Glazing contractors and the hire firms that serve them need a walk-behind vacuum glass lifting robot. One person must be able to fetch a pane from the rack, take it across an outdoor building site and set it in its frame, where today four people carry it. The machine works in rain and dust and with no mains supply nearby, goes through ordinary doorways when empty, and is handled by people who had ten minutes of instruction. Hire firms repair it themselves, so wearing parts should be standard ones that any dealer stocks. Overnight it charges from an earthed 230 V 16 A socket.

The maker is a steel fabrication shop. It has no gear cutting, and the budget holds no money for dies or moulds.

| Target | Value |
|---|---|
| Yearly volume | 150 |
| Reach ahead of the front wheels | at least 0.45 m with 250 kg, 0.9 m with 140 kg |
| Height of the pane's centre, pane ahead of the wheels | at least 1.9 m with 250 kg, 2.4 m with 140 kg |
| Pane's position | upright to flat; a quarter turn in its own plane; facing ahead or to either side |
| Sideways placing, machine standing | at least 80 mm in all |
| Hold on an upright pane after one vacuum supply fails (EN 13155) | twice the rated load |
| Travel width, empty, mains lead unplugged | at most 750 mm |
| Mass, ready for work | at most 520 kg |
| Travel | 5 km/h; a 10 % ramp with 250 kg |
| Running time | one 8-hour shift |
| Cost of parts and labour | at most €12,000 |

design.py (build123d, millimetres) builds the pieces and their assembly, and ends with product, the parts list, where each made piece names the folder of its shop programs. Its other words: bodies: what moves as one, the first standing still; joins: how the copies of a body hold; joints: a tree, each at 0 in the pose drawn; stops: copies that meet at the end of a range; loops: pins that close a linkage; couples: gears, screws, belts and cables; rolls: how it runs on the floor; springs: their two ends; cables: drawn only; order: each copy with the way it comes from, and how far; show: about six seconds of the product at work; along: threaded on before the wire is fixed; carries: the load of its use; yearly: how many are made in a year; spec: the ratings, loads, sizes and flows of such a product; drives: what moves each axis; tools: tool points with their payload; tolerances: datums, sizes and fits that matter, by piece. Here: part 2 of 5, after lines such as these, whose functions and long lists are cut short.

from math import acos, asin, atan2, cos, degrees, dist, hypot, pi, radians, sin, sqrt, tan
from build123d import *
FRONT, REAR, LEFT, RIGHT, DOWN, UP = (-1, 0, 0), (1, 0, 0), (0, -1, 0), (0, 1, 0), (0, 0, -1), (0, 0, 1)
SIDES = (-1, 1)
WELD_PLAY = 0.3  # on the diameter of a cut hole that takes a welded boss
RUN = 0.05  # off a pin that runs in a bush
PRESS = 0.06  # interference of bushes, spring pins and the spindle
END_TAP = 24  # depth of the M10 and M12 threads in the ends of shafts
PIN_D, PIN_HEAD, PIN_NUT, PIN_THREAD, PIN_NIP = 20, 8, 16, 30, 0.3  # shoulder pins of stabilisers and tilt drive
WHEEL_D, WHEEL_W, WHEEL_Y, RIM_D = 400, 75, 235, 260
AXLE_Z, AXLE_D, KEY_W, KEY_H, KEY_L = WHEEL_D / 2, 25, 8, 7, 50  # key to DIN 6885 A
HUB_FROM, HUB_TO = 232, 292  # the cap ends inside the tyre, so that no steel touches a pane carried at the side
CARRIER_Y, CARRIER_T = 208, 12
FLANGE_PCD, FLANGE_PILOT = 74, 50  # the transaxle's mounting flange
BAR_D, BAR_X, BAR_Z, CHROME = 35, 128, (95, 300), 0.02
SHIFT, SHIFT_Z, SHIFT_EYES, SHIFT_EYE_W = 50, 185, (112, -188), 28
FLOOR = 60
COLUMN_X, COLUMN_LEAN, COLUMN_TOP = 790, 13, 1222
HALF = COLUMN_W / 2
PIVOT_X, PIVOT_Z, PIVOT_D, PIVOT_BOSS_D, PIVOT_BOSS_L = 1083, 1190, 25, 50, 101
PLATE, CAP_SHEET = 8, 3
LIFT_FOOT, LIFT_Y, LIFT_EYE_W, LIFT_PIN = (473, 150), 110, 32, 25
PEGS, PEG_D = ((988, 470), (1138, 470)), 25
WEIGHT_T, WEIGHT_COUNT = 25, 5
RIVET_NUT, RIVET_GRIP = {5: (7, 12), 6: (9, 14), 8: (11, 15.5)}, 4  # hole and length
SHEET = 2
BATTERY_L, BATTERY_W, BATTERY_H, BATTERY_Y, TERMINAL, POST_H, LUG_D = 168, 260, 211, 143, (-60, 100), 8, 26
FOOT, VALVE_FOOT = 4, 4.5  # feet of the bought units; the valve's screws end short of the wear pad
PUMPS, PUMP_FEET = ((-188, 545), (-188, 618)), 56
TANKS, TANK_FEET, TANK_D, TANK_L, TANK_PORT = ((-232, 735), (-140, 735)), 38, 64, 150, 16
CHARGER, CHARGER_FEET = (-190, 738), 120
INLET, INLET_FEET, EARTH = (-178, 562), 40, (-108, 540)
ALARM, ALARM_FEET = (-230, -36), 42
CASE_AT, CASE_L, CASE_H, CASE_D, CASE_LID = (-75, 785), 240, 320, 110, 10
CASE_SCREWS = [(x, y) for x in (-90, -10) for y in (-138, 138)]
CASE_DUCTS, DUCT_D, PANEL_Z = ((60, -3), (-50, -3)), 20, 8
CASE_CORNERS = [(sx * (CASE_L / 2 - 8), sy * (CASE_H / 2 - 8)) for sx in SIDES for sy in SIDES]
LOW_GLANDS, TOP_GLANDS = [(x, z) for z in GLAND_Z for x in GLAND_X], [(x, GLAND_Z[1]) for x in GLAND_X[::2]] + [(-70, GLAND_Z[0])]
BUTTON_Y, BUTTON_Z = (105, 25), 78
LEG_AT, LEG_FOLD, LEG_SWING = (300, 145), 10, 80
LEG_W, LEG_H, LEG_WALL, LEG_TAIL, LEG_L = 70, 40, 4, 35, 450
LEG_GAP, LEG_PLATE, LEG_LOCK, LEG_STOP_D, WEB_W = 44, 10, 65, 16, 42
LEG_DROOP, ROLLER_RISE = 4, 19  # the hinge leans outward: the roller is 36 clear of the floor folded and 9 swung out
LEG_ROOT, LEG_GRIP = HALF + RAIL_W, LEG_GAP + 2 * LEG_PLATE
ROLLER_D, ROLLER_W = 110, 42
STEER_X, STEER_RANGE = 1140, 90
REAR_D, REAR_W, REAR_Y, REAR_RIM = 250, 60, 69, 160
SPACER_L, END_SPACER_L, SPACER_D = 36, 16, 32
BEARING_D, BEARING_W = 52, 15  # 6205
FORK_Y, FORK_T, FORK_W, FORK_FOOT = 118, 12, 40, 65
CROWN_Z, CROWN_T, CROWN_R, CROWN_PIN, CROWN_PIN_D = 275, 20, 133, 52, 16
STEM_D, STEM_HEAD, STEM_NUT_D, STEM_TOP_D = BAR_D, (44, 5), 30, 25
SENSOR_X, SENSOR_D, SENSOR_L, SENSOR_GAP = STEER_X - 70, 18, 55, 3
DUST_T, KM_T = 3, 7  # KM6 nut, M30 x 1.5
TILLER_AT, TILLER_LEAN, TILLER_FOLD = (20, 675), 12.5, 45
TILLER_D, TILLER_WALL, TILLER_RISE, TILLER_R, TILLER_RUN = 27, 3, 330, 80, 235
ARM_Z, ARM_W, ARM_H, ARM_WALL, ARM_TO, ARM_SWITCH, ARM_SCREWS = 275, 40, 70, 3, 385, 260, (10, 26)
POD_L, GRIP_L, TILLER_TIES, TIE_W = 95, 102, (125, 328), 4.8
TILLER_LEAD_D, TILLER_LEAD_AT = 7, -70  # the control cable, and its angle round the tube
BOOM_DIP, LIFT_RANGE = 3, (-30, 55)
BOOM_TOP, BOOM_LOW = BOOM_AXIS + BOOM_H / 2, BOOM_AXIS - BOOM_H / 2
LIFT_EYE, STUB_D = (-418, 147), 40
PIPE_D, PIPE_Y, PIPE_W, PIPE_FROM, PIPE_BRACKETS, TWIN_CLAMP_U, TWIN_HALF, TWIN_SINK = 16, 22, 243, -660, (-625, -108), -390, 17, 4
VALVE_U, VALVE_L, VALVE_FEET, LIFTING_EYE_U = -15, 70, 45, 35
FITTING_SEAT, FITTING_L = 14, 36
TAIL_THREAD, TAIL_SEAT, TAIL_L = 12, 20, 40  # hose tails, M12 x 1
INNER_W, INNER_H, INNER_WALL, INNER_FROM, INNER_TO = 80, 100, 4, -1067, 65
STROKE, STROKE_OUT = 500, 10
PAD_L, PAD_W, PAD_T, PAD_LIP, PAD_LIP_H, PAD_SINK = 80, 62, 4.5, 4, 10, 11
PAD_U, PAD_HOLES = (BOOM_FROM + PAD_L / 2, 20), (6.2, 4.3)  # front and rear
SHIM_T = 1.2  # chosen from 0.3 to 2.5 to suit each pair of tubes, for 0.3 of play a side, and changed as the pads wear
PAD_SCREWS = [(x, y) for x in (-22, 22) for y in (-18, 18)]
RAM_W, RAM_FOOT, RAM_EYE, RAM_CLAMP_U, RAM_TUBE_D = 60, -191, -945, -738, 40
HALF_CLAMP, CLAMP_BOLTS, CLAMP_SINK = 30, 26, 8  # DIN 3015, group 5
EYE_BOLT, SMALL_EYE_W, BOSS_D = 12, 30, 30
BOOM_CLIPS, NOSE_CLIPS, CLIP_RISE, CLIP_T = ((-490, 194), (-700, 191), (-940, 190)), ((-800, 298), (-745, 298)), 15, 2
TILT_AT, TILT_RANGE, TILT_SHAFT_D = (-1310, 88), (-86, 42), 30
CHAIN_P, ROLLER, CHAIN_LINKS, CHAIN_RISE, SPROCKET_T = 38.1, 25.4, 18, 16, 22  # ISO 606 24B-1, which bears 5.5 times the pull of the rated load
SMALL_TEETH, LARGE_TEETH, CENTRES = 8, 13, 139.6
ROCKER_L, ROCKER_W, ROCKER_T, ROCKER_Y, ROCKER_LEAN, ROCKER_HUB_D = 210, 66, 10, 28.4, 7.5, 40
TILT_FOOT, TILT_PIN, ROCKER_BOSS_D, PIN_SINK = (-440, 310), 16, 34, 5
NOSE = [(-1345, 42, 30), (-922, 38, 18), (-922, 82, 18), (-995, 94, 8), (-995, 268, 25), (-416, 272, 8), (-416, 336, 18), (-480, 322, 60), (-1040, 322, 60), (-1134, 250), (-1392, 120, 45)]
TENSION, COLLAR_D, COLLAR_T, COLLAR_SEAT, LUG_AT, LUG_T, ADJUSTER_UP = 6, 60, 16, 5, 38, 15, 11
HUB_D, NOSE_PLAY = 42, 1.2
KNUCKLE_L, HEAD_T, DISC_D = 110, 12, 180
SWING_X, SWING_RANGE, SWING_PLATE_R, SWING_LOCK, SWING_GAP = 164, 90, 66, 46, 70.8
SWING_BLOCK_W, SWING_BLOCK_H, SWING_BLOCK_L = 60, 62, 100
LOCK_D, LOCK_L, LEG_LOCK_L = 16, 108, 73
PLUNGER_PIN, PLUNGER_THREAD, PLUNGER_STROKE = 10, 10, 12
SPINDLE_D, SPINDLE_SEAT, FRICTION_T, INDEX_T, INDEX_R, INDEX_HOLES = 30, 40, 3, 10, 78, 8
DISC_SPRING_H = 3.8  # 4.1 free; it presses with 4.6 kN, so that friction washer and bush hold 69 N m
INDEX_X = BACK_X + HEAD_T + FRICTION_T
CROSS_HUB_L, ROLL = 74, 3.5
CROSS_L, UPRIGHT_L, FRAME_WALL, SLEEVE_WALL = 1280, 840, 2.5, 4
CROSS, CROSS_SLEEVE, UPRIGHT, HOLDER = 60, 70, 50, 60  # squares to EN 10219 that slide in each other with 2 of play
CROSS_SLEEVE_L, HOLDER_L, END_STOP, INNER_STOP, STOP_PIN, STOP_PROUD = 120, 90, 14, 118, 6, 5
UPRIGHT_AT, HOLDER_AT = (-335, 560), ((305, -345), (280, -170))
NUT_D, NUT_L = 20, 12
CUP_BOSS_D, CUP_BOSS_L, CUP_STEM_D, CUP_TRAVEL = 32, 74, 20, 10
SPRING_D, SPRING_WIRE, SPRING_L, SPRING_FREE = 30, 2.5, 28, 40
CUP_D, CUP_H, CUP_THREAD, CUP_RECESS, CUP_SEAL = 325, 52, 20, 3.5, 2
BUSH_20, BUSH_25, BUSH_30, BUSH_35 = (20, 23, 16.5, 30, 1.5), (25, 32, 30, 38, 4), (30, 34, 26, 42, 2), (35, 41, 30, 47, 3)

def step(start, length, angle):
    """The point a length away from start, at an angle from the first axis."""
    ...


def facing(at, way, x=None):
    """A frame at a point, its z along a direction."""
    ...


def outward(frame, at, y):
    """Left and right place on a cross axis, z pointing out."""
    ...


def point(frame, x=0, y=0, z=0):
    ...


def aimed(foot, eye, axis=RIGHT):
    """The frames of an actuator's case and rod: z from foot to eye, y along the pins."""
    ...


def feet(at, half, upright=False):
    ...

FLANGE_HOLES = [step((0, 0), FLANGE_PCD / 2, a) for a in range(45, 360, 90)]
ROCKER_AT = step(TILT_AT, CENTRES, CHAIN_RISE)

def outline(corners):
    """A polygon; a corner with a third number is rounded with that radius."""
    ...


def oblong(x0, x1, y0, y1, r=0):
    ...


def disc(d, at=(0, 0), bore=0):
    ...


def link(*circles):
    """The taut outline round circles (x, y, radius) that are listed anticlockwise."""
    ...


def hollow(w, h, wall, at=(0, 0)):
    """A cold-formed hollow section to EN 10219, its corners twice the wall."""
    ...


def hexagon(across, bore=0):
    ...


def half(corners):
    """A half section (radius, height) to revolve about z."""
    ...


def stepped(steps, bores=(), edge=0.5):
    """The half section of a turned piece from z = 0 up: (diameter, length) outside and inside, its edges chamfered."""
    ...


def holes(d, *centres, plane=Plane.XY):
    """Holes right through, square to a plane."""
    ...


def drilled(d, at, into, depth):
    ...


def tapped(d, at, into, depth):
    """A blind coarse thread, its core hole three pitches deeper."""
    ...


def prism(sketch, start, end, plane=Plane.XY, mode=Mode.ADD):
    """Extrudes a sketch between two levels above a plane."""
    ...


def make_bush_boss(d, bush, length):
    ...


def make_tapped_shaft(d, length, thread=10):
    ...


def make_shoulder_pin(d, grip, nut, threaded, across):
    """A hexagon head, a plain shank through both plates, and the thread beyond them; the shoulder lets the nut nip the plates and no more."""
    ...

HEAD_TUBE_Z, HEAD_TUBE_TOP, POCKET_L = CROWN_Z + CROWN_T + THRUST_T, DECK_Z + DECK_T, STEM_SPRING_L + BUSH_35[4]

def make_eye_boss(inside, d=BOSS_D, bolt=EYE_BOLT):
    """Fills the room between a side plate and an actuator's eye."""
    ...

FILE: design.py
def make_pad_shim():
    with BuildPart() as part:
        extrude(oblong(-PAD_L / 2, PAD_L / 2, -PAD_W / 2, PAD_W / 2, 4), SHIM_T)
        holes(6.5, *PAD_SCREWS)
    return part.part


def make_rear_wear_pad():
    with BuildPart() as part:
        extrude(oblong(-PAD_L / 2, PAD_L / 2, -PAD_W / 2, PAD_W / 2, 4), PAD_T)
        with Locations(*[(*at, PAD_T) for at in PAD_SCREWS]):
            CounterSinkHole(PAD_HOLES[1] / 2, PAD_SINK / 2, counter_sink_angle=90)
    return part.part


def make_nose_plate():
    with BuildPart() as part:
        extrude(outline(NOSE), PLATE)
        extrude(link(*[(*step(TILT_AT, s * TENSION, CHAIN_RISE), TILT_SHAFT_D / 2 + 0.2) for s in SIDES]), PLATE, mode=Mode.SUBTRACT)
        holes(PIN_D, ROCKER_AT)
        holes(PIN_D + 0.3, TILT_FOOT)
        holes(EYE_BOLT + 0.3, (RAM_EYE, RAM_W))
        holes(4, *[(u, w + CLIP_RISE) for u, w in NOSE_CLIPS])
    return part.part


def make_nose_boss():
    return make_eye_boss(INNER_W / 2)


def make_tilt_boss():
    return make_eye_boss(INNER_W / 2, BOSS_D + 2, PIN_D)


def make_tilt_pin():
    return make_shoulder_pin(PIN_D, INNER_W + 2 * PLATE, PIN_NUT, PIN_THREAD, 30)


def make_tension_lug():
    with BuildPart() as part:
        extrude(outline([(-26, 0), (26, 0), (26, 25, 8), (-26, 25, 8)]), LUG_T)
        holes(12, (0, ADJUSTER_UP + 1))
    return part.part


def make_tilt_shaft():
    return make_tapped_shaft(TILT_SHAFT_D - RUN, INNER_W + 2 * (PLATE + COLLAR_SEAT) - 0.4, 12)


def make_tension_collar():
    with BuildPart() as part:
        revolve(stepped([(COLLAR_D, COLLAR_T)], [(TILT_SHAFT_D, COLLAR_SEAT), (13, COLLAR_T - COLLAR_SEAT)]), Axis.Z)
    return part.part


def pitch_radius(teeth):
    return CHAIN_P / 2 / sin(pi / teeth)


def teeth_outline(teeth):
    """Roller seats on the pitch circle, the first on x; each flank is struck from the next roller."""
    seat, turn, r = ROLLER / 2 + 0.1, 360 / teeth, pitch_radius(teeth)
    tip = r + (CHAIN_P * (1 - 1.6 / teeth) - ROLLER) / 2  # ISO 606
    lean = degrees(acos((r * r + tip * tip - (CHAIN_P - seat) ** 2) / (2 * r * tip)))
    with BuildSketch() as sketch:
        with BuildLine():
            for k in range(teeth):
                a = k * turn
                here, following = step((0, 0), r, a), step((0, 0), r, a + turn)
                leave, crest = step(here, seat, a + 90 + turn / 2), [step((0, 0), tip, a + turn - lean), step((0, 0), tip, a + lean)]
                ThreePointArc(step(here, seat, a - 90 - turn / 2), step(here, seat, a + 180), leave)
                RadiusArc(leave, crest[0], seat - CHAIN_P)
                Line(*crest)
                RadiusArc(crest[1], step(following, seat, a - 90 + turn / 2), seat - CHAIN_P)
        make_face()
    return sketch.sketch


def make_sprocket(teeth, hub):
    with BuildPart() as part:
        extrude(teeth_outline(teeth), SPROCKET_T)
        holes(hub + WELD_PLAY, (0, 0))
    return part.part


def make_rocker_sprocket():
    return make_sprocket(LARGE_TEETH, ROCKER_HUB_D)


def make_knuckle_sprocket():
    return make_sprocket(SMALL_TEETH, HUB_D)


def make_rocker_plate():
    with BuildPart() as part:
        extrude(link((0, 0, ROCKER_W / 2), (0, ROCKER_L, ROCKER_W / 2)), ROCKER_T)
        holes(ROCKER_HUB_D + WELD_PLAY, (0, 0))
        holes(ROCKER_BOSS_D + WELD_PLAY, (0, ROCKER_L))
    return part.part


def make_rocker_boss():
    """Sinks the ends of the rod's pin, which pass between the nose plates."""
    length = ROCKER_Y + ROCKER_T - SMALL_EYE_W / 2 - 0.5
    with BuildPart() as part:
        revolve(stepped([(ROCKER_BOSS_D, length)], [(TILT_PIN, length - PIN_SINK), (26, PIN_SINK)]), Axis.Z)
    return part.part


ROCKER_HUB_L, KNUCKLE_HUB_L = INNER_W - NOSE_PLAY - 2 * BUSH_20[4], INNER_W - NOSE_PLAY - 2 * BUSH_30[4]


def make_rocker_hub():
    return make_bush_boss(ROCKER_HUB_D, BUSH_20, ROCKER_HUB_L)


def make_knuckle_hub():
    return make_bush_boss(HUB_D, BUSH_30, KNUCKLE_HUB_L)


# Head

def make_knuckle_arm():
    with BuildPart() as part:
        extrude(outline([(-KNUCKLE_L, -52), (36, -30, 26), (36, 30, 26), (-KNUCKLE_L, 52)]), PLATE)
        holes(HUB_D + WELD_PLAY, (0, 0))
    return part.part


def make_knuckle_flange():
    with BuildPart() as part:
        extrude(disc(DISC_D), HEAD_T)
    return part.part


SWING_BACK = SWING_X - KNUCKLE_L - HEAD_T


def make_swing_plate():
    with BuildPart() as part:
        extrude(disc(2 * SWING_PLATE_R), HEAD_T)
        extrude(oblong(0, SWING_BACK, -SWING_PLATE_R, SWING_PLATE_R), HEAD_T)
        split(bisect_by=Plane.YZ.offset(SWING_BACK), keep=Keep.BOTTOM)
        holes(PIVOT_D, (0, 0))
        holes(LOCK_D + 0.5, *[step((0, 0), SWING_LOCK, a) for a in range(90, 271, 45)])
    return part.part


def make_swing_stop():
    with BuildPart() as part:
        extrude(oblong(-SWING_GAP / 2, SWING_GAP / 2, -12, 12), SWING_BACK - SWING_BLOCK_W / 2)
    return part.part


def make_swing_block():
    r = SWING_BLOCK_W / 2
    with BuildPart() as part:
        prism(outline([(-SWING_BLOCK_L, -r), (r, -r, r - 1), (r, r, r - 1), (-SWING_BLOCK_L, r)]), -SWING_BLOCK_H / 2, SWING_BLOCK_H / 2)
        holes(BUSH_25[1], (0, 0))
        holes(LOCK_D + 0.5, (-SWING_LOCK, 0))
        holes(8, (SPINDLE_SEAT / 2 - SWING_BLOCK_L, 0))
        drilled(SPINDLE_D, (-SWING_BLOCK_L, 0, 0), REAR, SPINDLE_SEAT)
        drilled(5, (-SWING_BLOCK_L, 0, 0), REAR, SWING_BLOCK_L - SWING_LOCK)  # vent
    return part.part


def make_thrust_plate():
    with BuildPart() as part:
        extrude(link((0, 0, 62), (-INDEX_R, 0, 15)), HEAD_T)
        holes(SPINDLE_D + 0.6, (0, 0))
        holes(16, (-INDEX_R, 0))
    return part.part


SWING_GRIP, NUT_THREAD = SWING_GAP + 2 * HEAD_T, 36
SPINDLE_L = HEAD_T + FRICTION_T + CROSS_HUB_L + BUSH_30[4] + 2


def make_swing_pin():
    return make_shoulder_pin(PIVOT_D, SWING_GRIP - 1, 24, NUT_THREAD + 2, 36)


def make_spindle():
    """Pressed home in the swing block; the hole for the spring pin is then drilled and reamed through both."""
    with BuildPart() as part:
        revolve(stepped([(SPINDLE_D + PRESS, SPINDLE_SEAT), (SPINDLE_D - RUN, SPINDLE_L), (24, NUT_THREAD)], edge=1), Axis.Z)
        holes(8, (0, SPINDLE_SEAT / 2), plane=Plane.YZ)
    return part.part


def make_friction_washer():
    with BuildPart() as part:
        extrude(disc(120, bore=BUSH_30[3] + 0.5), FRICTION_T)
    return part.part


def make_index_disc():
    with BuildPart() as part:
        extrude(disc(DISC_D, bore=HUB_D + 0.1), INDEX_T)
        with PolarLocations(INDEX_R, INDEX_HOLES):
            Hole((PLUNGER_PIN + 0.5) / 2)
    return part.part


# H-frame

def make_crossbar():
    with BuildPart() as part:
        prism(hollow(CROSS, CROSS, FRAME_WALL), -CROSS_L / 2, CROSS_L / 2, Plane.XZ)
        holes(HUB_D, (0, 0), plane=Plane.YZ)
        holes(STOP_PIN, *feet((0, 0), CROSS_L / 2 - END_STOP), plane=Plane.YZ)
    return part.part


def make_crossbar_hub():
    return make_bush_boss(HUB_D - 0.2, BUSH_30, CROSS_HUB_L)


def corner(size, wall):
    """From the middle of a frame tube to its round corner."""
    return (size / 2 - 2 * wall) * sqrt(2) + 2 * wall


def make_crossbar_sleeve():
    with BuildPart() as part:
        prism(hollow(CROSS_SLEEVE, CROSS_SLEEVE, SLEEVE_WALL), -CROSS_SLEEVE_L / 2, CROSS_SLEEVE_L / 2, Plane.XZ)
        drilled(11, (0, 0, 0), (1, 0, 1), CROSS_SLEEVE)
    return part.part


def make_upright():
    with BuildPart() as part:
        prism(hollow(UPRIGHT, UPRIGHT, FRAME_WALL), -UPRIGHT_L / 2, UPRIGHT_L / 2)
        holes(STOP_PIN, *feet((0, 0), UPRIGHT_L / 2 - END_STOP, True), plane=Plane.YZ)
        holes(STOP_PIN, *feet((0, 0), INNER_STOP, True), plane=Plane.YZ)
    return part.part


def make_holder_sleeve():
    with BuildPart() as part:
        prism(hollow(HOLDER, HOLDER, SLEEVE_WALL), -HOLDER_L / 2, HOLDER_L / 2)
        drilled(11, (HOLDER / 2, 0, 0), FRONT, SLEEVE_WALL)
    return part.part


def make_clamp_boss():
    with BuildPart() as part:
        revolve(stepped([(NUT_D, NUT_L)], [(10, NUT_L)]), Axis.Z)
    return part.part


def make_cup_boss():
    with BuildPart() as part:
        revolve(stepped([(CUP_BOSS_D, CUP_BOSS_L)], [(CUP_STEM_D, CUP_BOSS_L)]), Axis.Z)
    return part.part


STEM_NUT, SPIGOT_L = 28, 18


def make_cup_stem():
    with BuildPart() as part:
        revolve(stepped([(16, CUP_THREAD), (24, SPRING_L - CUP_TRAVEL), (CUP_STEM_D - 0.1, CUP_TRAVEL + CUP_BOSS_L), (16, STEM_NUT), (12, SPIGOT_L)], [(8, CUP_THREAD + SPRING_L + CUP_BOSS_L + STEM_NUT + SPIGOT_L)]), Axis.Z)
    return part.part


def make_cup_spring():
    with BuildPart() as part:
        extrude(disc(SPRING_D, bore=SPRING_D - 2 * SPRING_WIRE), SPRING_L)
    return part.part


# Standard parts

ACROSS = {6: 10, 8: 13, 10: 16, 12: 18, 16: 24, 18: 24, 24: 36}
HEX_HEAD = {6: 4, 8: 5.3, 10: 6.4, 12: 7.5}
NUT_H = {8: 6.8, 10: 8.4, 12: 10.8, 16: 14.8, 24: 21.5}
CAP_HEAD = {4: (7, 3), 5: (8.5, 4), 6: (10, 5)}
BUTTON_HEAD = {4: (7.6, 2.2, 2.5), 5: (9.5, 2.75, 3), 6: (10.5, 3.3, 4), 8: (14, 4.4, 5), 10: (17.5, 5.5, 6)}
HEAVY_WASHER = (17, 40, 6)  # keeps a shoulder pin's nut off the run-out of its thread
PLAIN_WASHER = {12: (13, 24, 2.5), 16: (17, 30, 3), 24: (25, 44, 4), 30: (31, 56, 4)}


def shank(d, length):
    return [(0, -length), (d / 2 - 0.6, -length), (d / 2, 0.6 - length)]


def crowned(across, height):
    """Turns the corners off a hexagon."""
    r, drop = across / 2, across * 0.06
    return half([(0, 0), (r, 0), (r * 1.16, drop), (r * 1.16, height - drop), (r, height), (0, height)])


def make_hex_bolt(d, length, thread=0):
    """ISO 4017; with a length of thread, ISO 4014."""
    across = ACROSS[d]
    plain = [(d / 2, thread - length), (d / 2 - RUN, thread - length), (d / 2 - RUN, 0)] if thread else [(d / 2, 0)]
    with BuildPart() as part:
        extrude(hexagon(across), HEX_HEAD[d])
        revolve(crowned(across, HEX_HEAD[d]), Axis.Z, mode=Mode.INTERSECT)
        revolve(half(shank(d, length) + plain + [(0, 0)]), Axis.Z)
    return part.part


def make_cap_screw(d, length):
    head, key = CAP_HEAD[d]
    with BuildPart() as part:
        revolve(half(shank(d, length) + [(d / 2, 0), (head / 2, 0), (head / 2, 0.9 * d), (head / 2 - 0.08 * d, d), (0, d)]), Axis.Z)
        prism(hexagon(key), 0.45 * d, d, mode=Mode.SUBTRACT)
    return part.part


def make_button_screw(d, length):
    head, height, key = BUTTON_HEAD[d]
    with BuildPart() as part:
        revolve(half(shank(d, length) + [(d / 2, 0), (head / 2, 0), (head / 2, 0.25 * height), (0.32 * head, height, 0.6 * height), (0, height)]), Axis.Z)
        prism(hexagon(key), 0.4 * height, height, mode=Mode.SUBTRACT)
    return part.part


def make_countersunk_screw(d, length):
    with BuildPart() as part:
        revolve(half(shank(d, length) + [(d / 2, -0.62 * d), (1.12 * d, 0), (0, 0)]), Axis.Z)
        prism(hexagon(BUTTON_HEAD[d][2]), -0.44 * d, 0, mode=Mode.SUBTRACT)
    return part.part


def make_stud(d, length):
    with BuildPart() as part:
        prism(disc(d), -length, 0)
    return part.part


def make_nut(d, height=0, nylon=False):
    height = height or NUT_H[d]
    with BuildPart() as part:
        extrude(hexagon(ACROSS[d], d), height)
        revolve(crowned(ACROSS[d], height), Axis.Z, mode=Mode.INTERSECT)
        if nylon:
            revolve(half([(d / 2, height), (0.47 * ACROSS[d], height), (0.47 * ACROSS[d], height + 0.2 * d), (0.4 * ACROSS[d], height + 0.3 * d), (d / 2, height + 0.3 * d)]), Axis.Z)
    return part.part


def make_rivet_nut(d, wall, head=0):
    """As set, its collar upset behind the wall; with a flat head, or flush."""
    hole, length = RIVET_NUT[d]
    with BuildPart() as part:
        revolve(half([(d / 2, -length), (hole / 2, -length), (hole / 2, 0), (d / 2 + 0.3, 0), (d / 2 + 0.3, -RIVET_GRIP), (d / 2, -RIVET_GRIP)]), Axis.Z)
        prism(disc(hole + 3, bore=hole - 1), -wall - 2, -wall)
        if head:
            extrude(disc(hole + 3, bore=d + 0.6), head)
    return part.part


def make_o_ring(bore, cord):
    with BuildPart() as part:
        Torus((bore + cord) / 2, cord / 2)
    return part.part


def make_disc_spring():
    with BuildPart() as part:
        revolve(half([(12.7, DISC_SPRING_H - 3), (24, 0), (25, 0), (25, 3), (13.7, DISC_SPRING_H), (12.7, DISC_SPRING_H)]), Axis.Z)
    return part.part


def make_spring_pin(d, length):  # as pressed in, without its slit
    return make_ring(0.6 * d, d + PRESS, length)


def make_ring(bore, d, thickness):
    with BuildPart() as part:
        extrude(disc(d, bore=bore), thickness)
    return part.part


def make_bush(bore, d, length, flange, thickness):
    """Its flange stands on z = 0."""
    r = (d + PRESS) / 2
    with BuildPart() as part:
        revolve(half([(bore / 2, thickness - length), (r - 0.4, thickness - length), (r, thickness - length + 1), (r, 0), (flange / 2, 0), (flange / 2, thickness), (bore / 2 + 0.5, thickness), (bore / 2, thickness - 0.5)]), Axis.Z)
    return part.part


def make_slotted_nut():
    with BuildPart() as part:
        extrude(disc(45, bore=STEM_NUT_D), KM_T)
        with PolarLocations(22.5, 4):
            Box(4, 5, 4 * KM_T, mode=Mode.SUBTRACT)
    return part.part


def make_key():
    with BuildPart() as part:
        extrude(link((0, (KEY_W - KEY_L) / 2, KEY_W / 2), (0, (KEY_L - KEY_W) / 2, KEY_W / 2)), KEY_H)
    return part.part


def make_tube_plug(size):  # without the ribs that grip
    inside = size / 2 - FRAME_WALL
    with BuildPart() as part:
        extrude(oblong(-size / 2, size / 2, -size / 2, size / 2, 2 * FRAME_WALL), 3)
        prism(oblong(-inside, inside, -inside, inside, FRAME_WALL), -7, 0)
    return part.part


def make_lock_pin():  # without the balls under the lower plate
    with BuildPart() as part:
        revolve(half([(0, -LOCK_L), (LOCK_D / 2 - 1, -LOCK_L), (LOCK_D / 2, 1 - LOCK_L), (LOCK_D / 2, 0), (12, 0), (12, 4), (9, 10), (9, 18), (14, 24), (14, 30, 3), (0, 30)]), Axis.Z)
    return part.part


def make_detent_pin():  # without its sprung ball
    """Its flat knob leaves room for the fingers under the battery box."""
    with BuildPart() as part:
        revolve(half([(0, -LEG_LOCK_L), (LOCK_D / 2 - 1, -LEG_LOCK_L), (LOCK_D / 2, 1 - LEG_LOCK_L), (LOCK_D / 2, 0), (10, 0), (10, 8), (15, 8), (15, 13, 2), (0, 13)]), Axis.Z)
    return part.part


CLEVIS_SEAT, CLEVIS_END, CIRCLIP_T = ROCKER_Y + ROCKER_T - PIN_SINK, 3, 1
CLEVIS_GRIP = 2 * CLEVIS_SEAT + 0.2


def make_clevis_pin():
    with BuildPart() as part:
        revolve(stepped([(TILT_PIN - RUN, CLEVIS_END), (15.2, CIRCLIP_T + 0.1), (TILT_PIN - RUN, CLEVIS_GRIP), (22, 4)], edge=0.4), Axis.Z)
    return part.part


def make_circlip():  # without its lugs
    with BuildPart() as part:
        extrude(disc(19.6, bore=15.2), CIRCLIP_T)
        extrude(oblong(0, 12, -0.5, 0.5), CIRCLIP_T, mode=Mode.SUBTRACT)
    return part.part


KNOB_STUD, LEVER_STUD = 30, 30


def make_star_knob():
    with BuildPart() as part:
        prism(disc(62), 18, 36)
        fillet(part.edges().filter_by(GeomType.CIRCLE), 4)
        with PolarLocations(38, 6):
            Cylinder(12, 80, mode=Mode.SUBTRACT)
        revolve(half(shank(10, KNOB_STUD) + [(5, 0), (11, 0), (12, 18), (0, 18)]), Axis.Z)
        drilled(22, (0, 0, 36), DOWN, 8)
    return part.part


def make_clamp_lever():
    with BuildPart() as part:
        revolve(half(shank(10, LEVER_STUD) + [(5, 0), (9, 0), (9, 10), (13, 10), (14, 50, 5), (0, 50)]), Axis.Z)
        prism(link((0, 38, 10), (50, 84, 5)), -7, 7, Plane.XZ)
    return part.part


def make_plunger_body():
    with BuildPart() as part:
        prism(disc(16), -PLUNGER_THREAD, 28)
        extrude(hexagon(19), 6)
        holes(PLUNGER_PIN + 0.1, (0, 0))
    return part.part


def make_plunger_pin():
    with BuildPart() as part:
        knob = 28 + PLUNGER_STROKE
        revolve(half(shank(PLUNGER_PIN, PLUNGER_THREAD) + [(PLUNGER_PIN / 2, knob), (9, knob), (9, knob + 6), (14, knob + 10), (14, knob + 18, 3), (0, knob + 18)]), Axis.Z)
    return part.part


# Wheels and transaxle

def make_tyre(d, rim, width):
    r, w = d / 2, width / 2
    with BuildPart() as part:
        revolve(half([(rim / 2, 3 - w), (rim / 2 + 8, -w), (r - 22, -w), (r - 18, 3 - w), (r, 6 - w, 9), (r, w - 6, 9), (r - 18, w - 3), (r - 22, w), (rim / 2 + 8, w), (rim / 2, w - 3)]), Axis.Z)
    return part.part


RIM_HOLE = -32


def make_front_rim():
    middle, r, w = WHEEL_Y + WHEEL_W / 2, RIM_D / 2, WHEEL_W / 2 - 2
    outer = [(AXLE_D / 2, HUB_TO - middle), (27, HUB_TO - middle), (27, 14), (45, 11, 20), (85, 3, 20), (r - 14, 3, 12), (r - 10, w, 3), (r, w)]
    inner = [(r, -w), (r - 10, -w, 3), (r - 14, -3, 12), (27, -3), (27, HUB_FROM - middle), (AXLE_D / 2, HUB_FROM - middle)]
    with BuildPart() as part:
        revolve(half(outer + inner), Axis.Z)
        prism(oblong(-KEY_W / 2, KEY_W / 2, 0, AXLE_D / 2 + 3.3), -50, 50, mode=Mode.SUBTRACT)
        holes(16, step((0, 0), 100, RIM_HOLE))
    return part.part


def make_rear_rim():
    r, w, hub = REAR_RIM / 2, REAR_W / 2 - 3, SPACER_L / 2 + BEARING_W
    seat = BEARING_D / 2 - 0.01  # N7
    face = [(22, SPACER_L / 2), (seat, SPACER_L / 2), (seat, hub), (32, hub), (32, 3), (r - 6, 3), (r - 4, w), (r, w)]
    with BuildPart() as part:
        revolve(half(face + [(x, -z) for x, z in face[::-1]]), Axis.Z)
    return part.part


def make_roller():
    with BuildPart() as part:
        revolve(half([(AXLE_D / 2 + 0.15, 0), (25, 0), (25, 3), (ROLLER_D / 2, 3, 6), (ROLLER_D / 2, ROLLER_W - 3, 6), (25, ROLLER_W - 3), (25, ROLLER_W), (AXLE_D / 2 + 0.15, ROLLER_W)]), Axis.Z)
    return part.part


TRACTION_MOTOR, SHAFT_FROM, KEY_Y = (-5, 125), 110, 262


def make_transaxle():
    across = Plane(origin=(0, 0, 0), x_dir=REAR, z_dir=LEFT)
    with BuildPart() as part:
        prism(link((0, 0, 72), (*TRACTION_MOTOR, 62)), -100, -50, across)
        prism(disc(120, TRACTION_MOTOR), -50, 57, across)
        prism(disc(105, TRACTION_MOTOR), 57, 100, across)
        prism(disc(FLANGE_PILOT), -CARRIER_Y - 6, CARRIER_Y + 6, across)
        for start in (-CARRIER_Y, CARRIER_Y - 14):
            prism(disc(96), start, start + 14, across)
        for s in SIDES:
            drilled(AXLE_D + 0.1, (0, s * SHAFT_FROM, 0), (0, s, 0), CARRIER_Y)
            for x, z in FLANGE_HOLES:
                drilled(8, (x, s * CARRIER_Y, z), (0, -s, 0), 14)
    return part.part


def make_half_shaft():
    with BuildPart() as part:
        prism(disc(AXLE_D), SHAFT_FROM, HUB_TO - 1)
        prism(disc(34), CARRIER_Y + 6.2, HUB_FROM)
        tapped(10, (0, 0, HUB_TO - 1), DOWN, END_TAP)
        prism(link((0, KEY_Y + (KEY_W - KEY_L) / 2, KEY_W / 2), (0, KEY_Y + (KEY_L - KEY_W) / 2, KEY_W / 2)), -20, 4 - AXLE_D / 2, Plane.XZ, Mode.SUBTRACT)
    return part.part


# Linear actuators: the foot or the rod's eye at the origin, z along the stroke, y along the pins

LIFT_RAM = dict(tube=917, closed=973, stroke=575, rod=810, d=30)
BOOM_RAM = dict(tube=705, closed=RAM_FOOT - RAM_EYE - STROKE_OUT, stroke=STROKE, rod=650, d=28)
TILT_RAM = dict(tube=548, closed=615, stroke=286, rod=480, d=30)
SHIFT_RAM = dict(tube=220, closed=250, stroke=2 * SHIFT, rod=175, d=20)
PISTON, WIPER = 25, 14


def eye(d, bore, width, neck):
    """A clevis eye on a neck that runs along z."""
    prism(outline([(-d / 2, -d / 2, d / 2 - 0.5), (d / 2, -d / 2, d / 2 - 0.5), (d / 2, neck), (-d / 2, neck)]), -width / 2, width / 2, Plane.XZ)
    holes(bore, (0, 0), plane=Plane.XZ)


def make_ram_rod(ram, eye_d, bore, width):
    with BuildPart() as part:
        prism(disc(ram["d"]), -ram["rod"], -bore / 2 - 2)
        prism(disc(ram["d"] + 4), -ram["rod"], PISTON - ram["rod"])
        prism(disc(eye_d, bore=bore), -width / 2, width / 2, Plane.XZ)
    return part.part


def make_ram_tube(ram, start, section, grooves=()):
    home = ram["closed"] - ram["rod"]
    with BuildPart() as part:
        prism(section, start, ram["tube"] - WIPER)
        drilled(ram["d"] + 4.2, (0, 0, home), UP, ram["stroke"] + PISTON)
        drilled(ram["d"] + 0.2, (0, 0, home), UP, ram["tube"])
        if grooves:
            with Locations(*grooves):
                Box(3, 3, 3000, mode=Mode.SUBTRACT)
    return part.part


def make_ram_wiper(ram, section):
    with BuildPart() as part:
        prism(section, ram["tube"] - WIPER, ram["tube"])
        holes(ram["d"] + 0.2, (0, 0))
    return part.part


def make_lift_motor():
    with BuildPart() as part:
        eye(44, LIFT_PIN + 0.1, LIFT_EYE_W, 78)
        prism(oblong(-29, 116, -37, 37, 24), 78, 150)
        prism(oblong(40, 116, -37, 37, 22), 150, 322)
        prism(oblong(25, 116, -37, 37, 16), 322, 335)
        prism(disc(16, (70, 0)), 335, 350)
    return part.part


def make_telescope_motor():
    with BuildPart() as part:
        eye(BOSS_D, EYE_BOLT + 0.2, SMALL_EYE_W, 24)
        prism(link((-75, 0, 34), (0, 0, 28)), 24, 80)
        with Locations((-75, 0, 108)):
            Cylinder(42, 216)
        fillet(part.edges().filter_by(GeomType.CIRCLE).filter_by(lambda e: abs(e.radius - 42) < 0.01 and abs(e.arc_center.Z - 108) > 100), 20)
        prism(disc(90, (-75, 0), 82), 176, 178, mode=Mode.SUBTRACT)  # seam of the motor's cap
    return part.part


def make_tilt_motor():
    with BuildPart() as part:
        prism(outline([(28, -37), (120, -37, 34), (120, 37, 34), (28, 37)]), 45, 295)
        fillet(part.faces().sort_by(Axis.Z)[-1].edges().filter_by(lambda e: e.center().X > 29) + part.faces().sort_by(Axis.Z)[0].edges().filter_by(lambda e: e.center().X > 29), 16)
        prism(oblong(28, 125, -40, 40) - outline([(28, -36), (119, -36, 33), (119, 36, 33), (28, 36)]), 258, 260, mode=Mode.SUBTRACT)  # seam of the motor's cap
        prism(oblong(-30, 62, -37, 37, 14), 26, 115)
        eye(38, PIN_D + 0.2, SMALL_EYE_W, 26)
        prism(disc(14, (44, -18)), 295, 312)
    return part.part


def make_shift_motor():
    with BuildPart() as part:
        eye(28, EYE_BOLT + 0.2, SHIFT_EYE_W, 22)
        prism(link((0, 0, 24), (62, 0, 26)), 22, 65)
        prism(disc(52, (62, 0)), 65, 170)
    return part.part


def make_pipe_clamp_half():
    with BuildPart() as part:
        prism(oblong(-15, 15, -35.5, 35.5, 4), 0.5, HALF_CLAMP)
        holes(RAM_TUBE_D, (0, 0), plane=Plane.YZ)
        with Locations(*[(0, s * CLAMP_BOLTS, HALF_CLAMP) for s in SIDES]):
            CounterBoreHole(3.3, 5.6, CLAMP_SINK)
    return part.part


def make_twin_clamp_half():
    with BuildPart() as part:
        prism(oblong(-15, 15, -38, 38, 4), 0.5, TWIN_HALF)
        holes(PIPE_D, *feet((0, 0), PIPE_Y), plane=Plane.YZ)
        with Locations((0, 0, TWIN_HALF)):
            CounterBoreHole(3.3, 5.6, TWIN_SINK)
    return part.part


def chain_pins():
    """The chain's pins in the nose, the small sprocket at the origin and the large one on x, and the turn of each sprocket."""
    small, large = pitch_radius(SMALL_TEETH), pitch_radius(LARGE_TEETH)
    open_ = degrees(asin((large - small) / CENTRES))
    span = CENTRES * cos(radians(open_))
    runs = [SMALL_TEETH * (180 - 2 * open_) / 360, span / CHAIN_P, LARGE_TEETH * (180 + 2 * open_) / 360, span / CHAIN_P]
    pins = []
    for k in range(CHAIN_LINKS):
        if k <= runs[0]:
            pins.append(step((0, 0), small, 90 + open_ + k * 360 / SMALL_TEETH))
        elif k <= sum(runs[:2]):
            pins.append(step(step((0, 0), small, 270 - open_), (k - runs[0]) * CHAIN_P, -open_))
        elif k <= sum(runs[:3]):
            pins.append(step((CENTRES, 0), large, 270 - open_ + (k - sum(runs[:2])) * 360 / LARGE_TEETH))
        else:
            pins.append(step(step((CENTRES, 0), large, 90 + open_), (k - sum(runs[:3])) * CHAIN_P, 180 + open_))
    return pins, 90 + open_, 270 - open_ - sum(runs[:2]) * 360 / LARGE_TEETH


def make_chain():  # links, rollers and pins as one solid
    pins = chain_pins()[0]
    with BuildPart() as part:
        for k, (a, b) in enumerate(zip(pins, pins[1:] + pins[:1])):
            inside, outside = (12.7, 18.7) if k % 2 else (19.1, 24.1)
            for s in SIDES:
                prism(link((*a, 16.7), (*b, 16.7)), *sorted((s * inside, s * outside)))
        with Locations(*pins):
            Cylinder(ROLLER / 2, 25.4)
            Cylinder(7.3, 53.4)
    return part.part


# Vacuum

def make_cup_pad():
    """The lip lies at z = 0; ribs on the face keep the pane off it."""
    r = CUP_D / 2
    with BuildPart() as part:
        revolve(half([(4, 12), (r - 31, 12), (r - 31, 16), (r - 27, 16), (r - 27, 9), (r - 1, 0), (r, 2), (r - 20, 13), (r - 16, 18), (r - 16, 28, 5), (r - 37, 28), (r - 37, 22), (4, 22)]), Axis.Z)
        for rib in (18, 36, 54, 72, 92, 110, 128):
            prism(disc(2 * rib + 4, bore=2 * rib - 4), 9, 12)
        with Locations((0, 0, 10)):
            with PolarLocations((r - 29) / 2, 6, 30):
                Box(r - 33, 4, 4, mode=Mode.SUBTRACT)
    return part.part


def make_cup_plate():
    with BuildPart() as part:
        revolve(half([(4, 22), (CUP_D / 2 - 37, 22), (CUP_D / 2 - 37, 28), (60, 31), (24, 31), (20, CUP_H), (8.5, CUP_H), (8.5, CUP_H - CUP_RECESS), (8, CUP_H - CUP_RECESS), (8, CUP_H - CUP_THREAD - CUP_SEAL), (4, CUP_H - CUP_THREAD - CUP_SEAL)]), Axis.Z)
    return part.part


def foot(reach, width, upright=False, thickness=FOOT):
    """The base of a bought unit, with two holes for M4."""
    x, y = (width / 2, reach + 7) if upright else (reach + 7, width / 2)
    extrude(oblong(-x, x, -y, y, 4), thickness)
    holes(4.5, *feet((0, 0), reach, upright))


def pads(reach, upright=False):
    """Leaves a unit standing on a pad at each screw, clear of the screws behind it."""
    extrude(disc(400) - [disc(18, at) for at in feet((0, 0), reach, upright)], 1, mode=Mode.SUBTRACT)


PUMP_PORT = (15, 0, 75)


def make_pump():
    with BuildPart() as part:
        foot(PUMP_FEET, 60)
        prism(disc(56, (0, 32)), -46, 15, Plane.YZ)
        prism(oblong(15, 46, -32, 32, 5), FOOT, 86)
        drilled(10, PUMP_PORT, REAR, 10)
        pads(PUMP_FEET)
    return part.part


def make_tank():
    with BuildPart() as part:
        prism(disc(TANK_D, (0, TANK_D / 2 + 2)), -TANK_L / 2, TANK_L / 2, Plane.XZ)
        foot(TANK_FEET, 26)
        prism(disc(TANK_D - 4, (0, TANK_D / 2 + 2)), 10 - TANK_L / 2, TANK_L / 2 - 3, Plane.XZ, Mode.SUBTRACT)
        for s in SIDES:
            drilled(10, (s * TANK_PORT, TANK_L / 2, TANK_D / 2 + 2), LEFT, 10)
        drilled(8, (0, 0, TANK_D + 2), DOWN, 6)
        pads(TANK_FEET)
    return part.part


def make_fitting(d, length, thread=10, bore=5):
    """A round unit on a threaded spigot 8 long."""
    with BuildPart() as part:
        revolve(half([(0, -8), (thread / 2, -8), (thread / 2, 0), (d / 2, 0), (d / 2, length, 2), (0, length)]), Axis.Z)
        if bore:
            holes(bore, (0, 0))
    return part.part


def make_gauge(thread):
    with BuildPart() as part:
        revolve(half([(0, -8), (thread / 2, -8), (thread / 2, 0), (9, 0), (9, 6), (24, 6, 2), (24, 26), (25.5, 26), (25.5, 32, 1.5), (22, 32), (22, 30), (0, 30)]), Axis.Z)
    return part.part


VALVE_Z, VALVE_CORE, VALVE_END = PIPE_W - BOOM_TOP, 22, VALVE_L / 2 + SPIGOT_L
VALVE_NIPPLES, VALVE_SOCKET = ((-24, 12), (-24, 34)), (20, VALVE_Z)  # on its right side: a sense port on the cups' side of each circuit, and the contact


def make_valve_body():
    with BuildPart() as part:
        foot(VALVE_FEET, 14, thickness=VALVE_FOOT)
        prism(oblong(-38, 38, 0, 42, 6), -VALVE_L / 2, VALVE_L / 2, Plane.YZ)
        for s in SIDES:
            prism(disc(12, (s * PIPE_Y, VALVE_Z)), VALVE_L / 2, VALVE_END, Plane.YZ)
            holes(8, (s * PIPE_Y, VALVE_Z), plane=Plane.YZ)
            drilled(18, (-VALVE_L / 2, s * PIPE_Y, VALVE_Z), REAR, 10)
        for d, at in ((7, VALVE_NIPPLES[0]), (7, VALVE_NIPPLES[1]), (10, VALVE_SOCKET)):
            prism(disc(d, at), -48, -30, Plane.XZ)
        holes(VALVE_CORE + 0.02, (0, VALVE_Z), plane=Plane.XZ)
    return part.part


def make_valve_plug():  # without the latch and the passages that vent the cups
    with BuildPart() as part:
        prism(disc(VALVE_CORE), -38.2, 38.2, Plane.XZ)
        prism(disc(28), -42, -38.2, Plane.XZ)
        prism(outline([(-14, -12, 5), (14, -12, 5), (14, 24, 4), (85, 30), (85, 40), (-14, 38, 8)]), 38.2, 45, Plane.XZ)
        with Locations((88, -41, 40)):
            Sphere(12)
        holes(8, *feet((0, 0), PIPE_Y), plane=Plane.YZ)
    return part.part


def make_pipe_fitting():
    """Stud coupling to ISO 8434-1, with its cutting ring and union nut."""
    with BuildPart() as part:
        revolve(half([(4, -10), (9, -10), (9, 0), (11, 0), (11, FITTING_L), (PIPE_D / 2, FITTING_L), (PIPE_D / 2, FITTING_SEAT), (4, FITTING_SEAT)]), Axis.Z)
        extrude(hexagon(24, 20), 8)
        prism(hexagon(27, 20), FITTING_L - 17, FITTING_L)
    return part.part

def make_hose_tail():  # without the barb inside the hose
    """A nut with a sealing ring, and the ferrule that is crimped on a hose 12 x 8."""
    with BuildPart() as part:
        revolve(half([(6, 0), (7.5, 0), (7.5, TAIL_L - 1), (7, TAIL_L), (6, TAIL_L), (6, TAIL_SEAT), (3.2, TAIL_SEAT), (3.2, TAIL_THREAD), (6, TAIL_THREAD)]), Axis.Z)
        extrude(hexagon(17, 14), 15)
    return part.part


COUPLING_SEAT, COUPLING_L = 56, 72


def make_coupling():
    with BuildPart() as part:
        revolve(half([(PIPE_D / 2, -14), (11, -14), (11, 8), (12.5, 10), (12.5, 36), (10, 38), (10, 50), (7, 52), (7, COUPLING_L), (4.5, COUPLING_L), (4.5, COUPLING_SEAT), (4, COUPLING_SEAT), (4, 0), (PIPE_D / 2, 0)]), Axis.Z)
    return part.part


UNION_IN, UNION_OUT, UNION_UP = 18, 55, 28


def make_hose_union():
    with BuildPart() as part:
        prism(disc(16), -UNION_IN, UNION_OUT + 8)
        extrude(hexagon(20), 7)
        prism(disc(12, (0, UNION_OUT)), 0, UNION_UP, Plane.YZ)
        drilled(8, (0, 0, -UNION_IN), UP, UNION_IN + UNION_OUT + 4)
        drilled(8, (0, 0, UNION_OUT), REAR, UNION_UP)
    return part.part


def make_hose_tee():
    with BuildPart() as part:
        prism(disc(15), -42, 42)
        prism(disc(19), -14, 14)
        prism(disc(14), 0, 30, Plane.YZ)
        holes(12, (0, 0))
        drilled(9, (0, 0, 0), REAR, 30)
    return part.part


# Electrics

def make_battery():
    with BuildPart() as part:
        extrude(oblong(-BATTERY_L / 2, BATTERY_L / 2, -BATTERY_W / 2, BATTERY_W / 2, 6), BATTERY_H)
        for s in SIDES:
            prism(disc(18, (TERMINAL[0], s * TERMINAL[1])), BATTERY_H, BATTERY_H + POST_H)
            drilled(6, (TERMINAL[0], s * TERMINAL[1], BATTERY_H + POST_H), DOWN, 10)
    return part.part


def make_terminal():  # lug or fuse, its screw and its insulating cap as one solid
    with BuildPart() as part:
        revolve(half(shank(6, 8) + [(3, 0), (LUG_D / 2, 0), (LUG_D / 2, 11, 3), (0, 11)]), Axis.Z)
    return part.part


CHARGER_FACE = [(-40, -112, 14), (40, -112, 14), (48, 10, 300), (40, 112, 14), (-40, 112, 14), (-48, 10, 300)]


def charger_lip(mode):
    """The barbed lip by which the front snaps into the case."""
    prism(oblong(-32, 32, -97, 97, 8), 58, 60, mode=mode)
    prism(oblong(-31, 31, -96, 96, 8), 60, 64, mode=mode)


def make_charger():
    with BuildPart() as part:
        foot(CHARGER_FEET, 40, True)
        extrude(outline(CHARGER_FACE), 64)
        for z in range(14, 56, 8):
            for s in SIDES:
                prism(oblong(s * 48 - 4, s * 48 + 4, -90, 90), z, z + 3, mode=Mode.SUBTRACT)
        pads(CHARGER_FEET, True)
        charger_lip(Mode.SUBTRACT)
    return part.part


def make_charger_front():
    with BuildPart() as part:
        prism(outline(CHARGER_FACE), 64, 74)
        chamfer(part.faces().sort_by(Axis.Z)[-1].edges(), 4)
        prism(disc(20, (0, 88)), 74, 76)
        charger_lip(Mode.ADD)
    return part.part


INLET_AXIS, INLET_L = facing((0, 12, 36), (0.1, -0.95, 0.28)), 100


def make_inlet():
    """IEC 60309, 2P+E, 16 A."""
    with BuildPart() as part:
        foot(INLET_FEET, 66)
        prism(outline([(-30, 0), (33, 0), (33, 42, 8), (-30, 62, 8)]), -30, 30, Plane.YZ)
        prism(disc(58), 0, INLET_L, Plane(INLET_AXIS))
        prism(disc(62, (0, 14)), 0, 14, Plane(INLET_AXIS * Pos(0, 0, 26) * Rot(90, 0, 0) * Pos(0, 0, -42)))
        prism(oblong(-10, 10, 24, 40, 3), 55, 92, Plane(INLET_AXIS))
        prism(disc(44), INLET_L - 30, INLET_L, Plane(INLET_AXIS), Mode.SUBTRACT)
        pads(INLET_FEET)
    return part.part


def make_mains_connector():
    with BuildPart() as part:
        revolve(half([(0, -30), (22, -30), (22, 0), (27, 0), (27, 14), (24, 16), (24, 36), (26, 38), (26, 46), (22, 50), (21, 92), (15, 108), (0, 108)]), Axis.Z)
    return part.part


def make_mains_plug():
    with BuildPart() as part:
        revolve(half([(0, 0), (9, 0), (11, 8), (20, 16, 6), (23, 60, 4), (0, 60)]), Axis.Z)
        with Locations(*[(s * 9.5, 0, 68) for s in SIDES]):
            Cylinder(2.4, 18)
        drilled(8, (0, 0, 0), UP, 40)
    return part.part


def make_alarm():
    with BuildPart() as part:
        foot(ALARM_FEET, 22)
        prism(disc(26, (0, 16)), -12, 32, Plane.YZ)
    return part.part


def make_alarm_lens():
    with BuildPart() as part:
        prism(disc(26, (0, 19)), -32, -12, Plane.YZ)
        fillet(part.edges().filter_by(GeomType.CIRCLE).sort_by(Axis.X)[0], 5)
    return part.part


def make_block_unit(reach, width, height, upright=False):
    """A potted unit between its two feet, with a plug socket on top."""
    x, y = (width / 2, reach - 8) if upright else (reach - 8, width / 2)
    with BuildPart() as part:
        foot(reach, width, upright)
        extrude(oblong(-x, x, -y, y, 4), height)
        prism(oblong(4 - x, x - 4, 4 - y, y - 4, 2), height, height + 6)
    return part.part


def make_control_box():
    x, y = CASE_L / 2, CASE_H / 2
    with BuildPart() as part:
        extrude(oblong(-x, x, -y, y, 8), CASE_D)
        prism(oblong(SHEET - x, x - SHEET, 5 - y, y - 5, 6), SHEET, CASE_D, mode=Mode.SUBTRACT)
        for at in CASE_CORNERS:
            prism(disc(14, at), 0, CASE_D)
            drilled(5, (*at, CASE_D), DOWN, 14)
        for at in CASE_SCREWS:
            prism(disc(18, at), 0, PANEL_Z)
        holes(7, *CASE_SCREWS)
        holes(DUCT_D, *CASE_DUCTS)
        for s, glands in ((-1, LOW_GLANDS), (1, TOP_GLANDS)):
            for gx, gz in glands:
                drilled(20, (gx, s * y, gz), (0, -s, 0), 5)
        for by in BUTTON_Y:
            prism(disc(34, (by, BUTTON_Z)), -x, 5 - x, Plane.YZ)
            drilled(22, (-x, by, BUTTON_Z), REAR, 5)
    return part.part


def make_control_lid():
    x, y = CASE_L / 2, CASE_H / 2
    with BuildPart() as part:
        extrude(oblong(-x, x, -y, y, 8), CASE_LID)
        extrude(oblong(16 - x, x - 16, 16 - y, y - 16, 6), CASE_LID - SHEET, mode=Mode.SUBTRACT)
        holes(5.5, *CASE_CORNERS)
    return part.part


def make_gland():
    with BuildPart() as part:
        revolve(half([(7.5, -8), (10, -8), (10, 4), (11.5, 8), (11.5, 20), (9, 25), (7.5, 25)]), Axis.Z)
        extrude(hexagon(24, 15), 4)
    return part.part


def make_mushroom_button():
    with BuildPart() as part:
        revolve(half([(0, -34), (10, -34), (10, -8), (11, -8), (11, 0), (15, 0), (15, 10), (10, 10), (10, 16), (21, 16), (21, 28, 8), (0, 31)]), Axis.Z)
    return part.part


def make_isolator():
    with BuildPart() as part:
        revolve(half([(0, -34), (10, -34), (10, -8), (11, -8), (11, 0), (20, 0), (20, 10, 3), (0, 10)]), Axis.Z)
        prism(oblong(-24, 24, -5, 5, 4), 10, 30)
    return part.part


def make_belly_button():
    with BuildPart() as part:
        revolve(half([(0, -15), (11, -15), (11, 0), (15, 0), (15, 12), (10, 12), (10, 18), (21, 18), (21, 32, 8), (0, 36)]), Axis.Z)
    return part.part


def make_button_block():
    """The collar nut behind the panel, with the contact block on it."""
    with BuildPart() as part:
        prism(disc(29, bore=22), -11, 0)
        prism(oblong(-19, 19, -15, 15, 2), -44, -11)
    return part.part


GRIP_PLUG = 35


def make_grip_button():
    """Takes the place of the grip's end cap, and meets the operator first when the tiller is pulled down."""
    rib = TILLER_D / 2 - TILLER_WALL + 0.4
    with BuildPart() as part:
        revolve(half([(0, -GRIP_PLUG), (rib, -GRIP_PLUG), (rib, 0), (16, 0), (16, 5), (19, 5), (19, 17, 6), (0, 18)]), Axis.Z)
    return part.part


TOGGLE_LOW = ARM_WALL + 18


def make_toggle():
    with BuildPart() as part:
        prism(oblong(-14, 14, -8, 8, 1), -TOGGLE_LOW, -ARM_WALL)
        revolve(half([(0, -ARM_WALL), (6, -ARM_WALL), (6, 6), (2, 6), (2, 24), (0, 24)]), Axis.Z)
    return part.part


def make_toggle_boot():
    with BuildPart() as part:
        revolve(half([(6, 0), (9, 0), (9, 7), (5, 11), (3.5, 16), (4, 32, 2), (0, 32), (0, 25), (2.2, 25), (2.2, 7), (6, 7)]), Axis.Z)
    return part.part


def make_proximity_switch():
    with BuildPart() as part:
        revolve(stepped([(SENSOR_D, SENSOR_L - 10), (12, 10)]), Axis.Z)
    return part.part


PENDANT_STOP = (0, 80, 42)


def make_pendant():
    with BuildPart() as part:
        extrude(oblong(-35, 35, -105, 105, 12), 42)
        with Locations((0, -14, 44)):
            with GridLocations(30, 38, 2, 4):
                Cylinder(10, 4)
        prism(disc(18, (0, 21)), 105, 130, Plane.XZ)
        drilled(22, PENDANT_STOP, DOWN, 8)
    return part.part


def make_pendant_stop():
    with BuildPart() as part:
        revolve(half([(0, -8), (11, -8), (11, 0), (14, 0), (14, 10), (18, 10), (18, 20, 7), (0, 23)]), Axis.Z)
    return part.part


def make_throttle_pod():
    with BuildPart() as part:
        prism(oblong(-24, 38, -30, 30, 14), 0, POD_L)
        prism(oblong(36, 46, -8, 8, 3), 30, 60)
        prism(oblong(-38, -10, -42, -24, 5), 45, 92)
        holes(TILLER_D, (0, 0))
    return part.part


def make_grip():
    bore = TILLER_D - 0.8
    with BuildPart() as part:
        revolve(half([(bore / 2, 0), (21, 0), (21, 5), (17, 7), (18, GRIP_L, 2), (bore / 2, GRIP_L)]), Axis.Z)
    return part.part


def make_cable_clip():
    with BuildPart() as part:
        prism(disc(22, (0, 11)), -9, 9, Plane.YZ)
        extrude(oblong(-9, 9, 0, CLIP_RISE + 5, 2), CLIP_T)
        holes(15, (0, 11), plane=Plane.YZ)
        holes(4.5, (0, CLIP_RISE))
    return part.part


TILLER_LEAD = step((0, 0), (TILLER_D + TILLER_LEAD_D) / 2, TILLER_LEAD_AT)


def make_cable_tie():
    """Round the tiller and its cable."""
    inside = [(0, 0, TILLER_D / 2), (*TILLER_LEAD, TILLER_LEAD_D / 2)]
    with BuildPart() as part:
        extrude(link(*[(x, y, r + 1.2) for x, y, r in inside]), TIE_W)
        prism(disc(7, step((0, 0), TILLER_D / 2 + 3.5, 0)), -1, TIE_W + 1)
        prism(link(*inside), -1, TIE_W + 1, mode=Mode.SUBTRACT)
    return part.part


# The links' frames

GROUND = Location()
AXLE = Pos(0, 0, AXLE_Z)
COLUMN = Pos(COLUMN_X, 0, 0) * Rot(0, COLUMN_LEAN, 0)
STEER = Pos(STEER_X, 0, 0)
TILLER = STEER * Pos(TILLER_AT[0], 0, TILLER_AT[1])
EARS = [Pos(0, s * LEG_ROOT, FLOOR) * Rot(-s * LEG_DROOP, 0, 0) * Pos(0, -s * LEG_ROOT, 0) for s in SIDES]  # on top of the lower ear
LEGS = [place * Pos(LEG_AT[0], s * LEG_AT[1], LEG_GAP / 2) * Rot(0, 0, s * LEG_FOLD) for s, place in zip(SIDES, EARS)]
BOOM = Pos(PIVOT_X, 0, PIVOT_Z) * Rot(0, -BOOM_DIP, 0)
CHAIN = BOOM * Pos(TILT_AT[0], 0, TILT_AT[1]) * Rot(0, -CHAIN_RISE, 0)
ROCKER = BOOM * Pos(ROCKER_AT[0], 0, ROCKER_AT[1]) * Rot(0, ROCKER_LEAN, 0)
HEAD = Pos(CHAIN.position)
SWING = HEAD * Pos(-SWING_X, 0, 0)
FRAME = HEAD * Pos(-INDEX_X - INDEX_T - CROSS / 2, 0, 0) * Rot(-ROLL, 0, 0)
UPRIGHT_X = -(CROSS_SLEEVE + UPRIGHT) / 2
SLEEVES = [FRAME * Pos(0, y, 0) * Rot(turn, 0, 0) for y, turn in zip(UPRIGHT_AT, (0, 180))]
HOLDERS = [FRAME * Pos(UPRIGHT_X, y, z) * Rot(turn, 0, 0) for y, heights, turn in zip(UPRIGHT_AT, HOLDER_AT, (0, 180)) for z in heights]
CUP_BOSSES = [place * facing((-CUP_BOSS_L / 2, (HOLDER + CUP_BOSS_D) / 2, 0), REAR) for place in HOLDERS]
CUPS = [place * Pos(0, 0, -SPRING_L - CUP_H) for place in CUP_BOSSES]

LIFT_RAMS = [aimed((LIFT_FOOT[0], s * LIFT_Y, LIFT_FOOT[1]), point(BOOM, LIFT_EYE[0], s * LIFT_Y, LIFT_EYE[1])) for s in SIDES]
BOOM_CASE, BOOM_ROD = aimed(point(BOOM, RAM_FOOT, 0, RAM_W), point(BOOM, RAM_EYE, 0, RAM_W))
TILT_CASE, TILT_ROD = aimed(point(BOOM, TILT_FOOT[0], 0, TILT_FOOT[1]), point(ROCKER, 0, 0, ROCKER_L))
SHIFT_CASE, SHIFT_ROD = aimed(*[(BAR_X, y, SHIFT_Z) for y in SHIFT_EYES], FRONT)

ACROSS_X = Location(Plane.YZ)  # a plate that is drawn in front view
FRONT_HUBS = outward(AXLE, (0, 0), 0)
REAR_HUBS = outward(STEER, (0, REAR_D / 2), REAR_Y)
REAR_BEARINGS = [place * Pos(0, 0, z) for place in REAR_HUBS for z in (-SPACER_L / 2 - BEARING_W, SPACER_L / 2)]
STEM_BUSHES = [STEER * facing((0, 0, HEAD_TUBE_Z + POCKET_L), DOWN), STEER * Pos(0, 0, HEAD_TUBE_TOP)]
SENSOR = Pos(SENSOR_X, 0, CROWN_Z + CROWN_T + SENSOR_GAP)
HUB_CAPS = outward(AXLE, (0, 0), HUB_TO) + outward(STEER, (0, REAR_D / 2), FORK_Y + FORK_T)
BAR_ENDS = [place for z in BAR_Z for place in outward(GROUND, (BAR_X, z), CARRIER_Y + CARRIER_T)]
PEG_ENDS = [place for at in PEGS for place in outward(GROUND, at, HALF + PLATE + WEIGHT_COUNT * WEIGHT_T)]
LEG_ENDS = [place * Pos(LEG_L, 0, 0) * ACROSS_X for place in LEGS]
ROLLERS = [place * Pos(0, ROLLER_RISE, 0) for place in LEG_ENDS]
LEG_LOCK_PINS = [place * Pos(LEG_LOCK, 0, LEG_GRIP / 2) for place in LEGS]
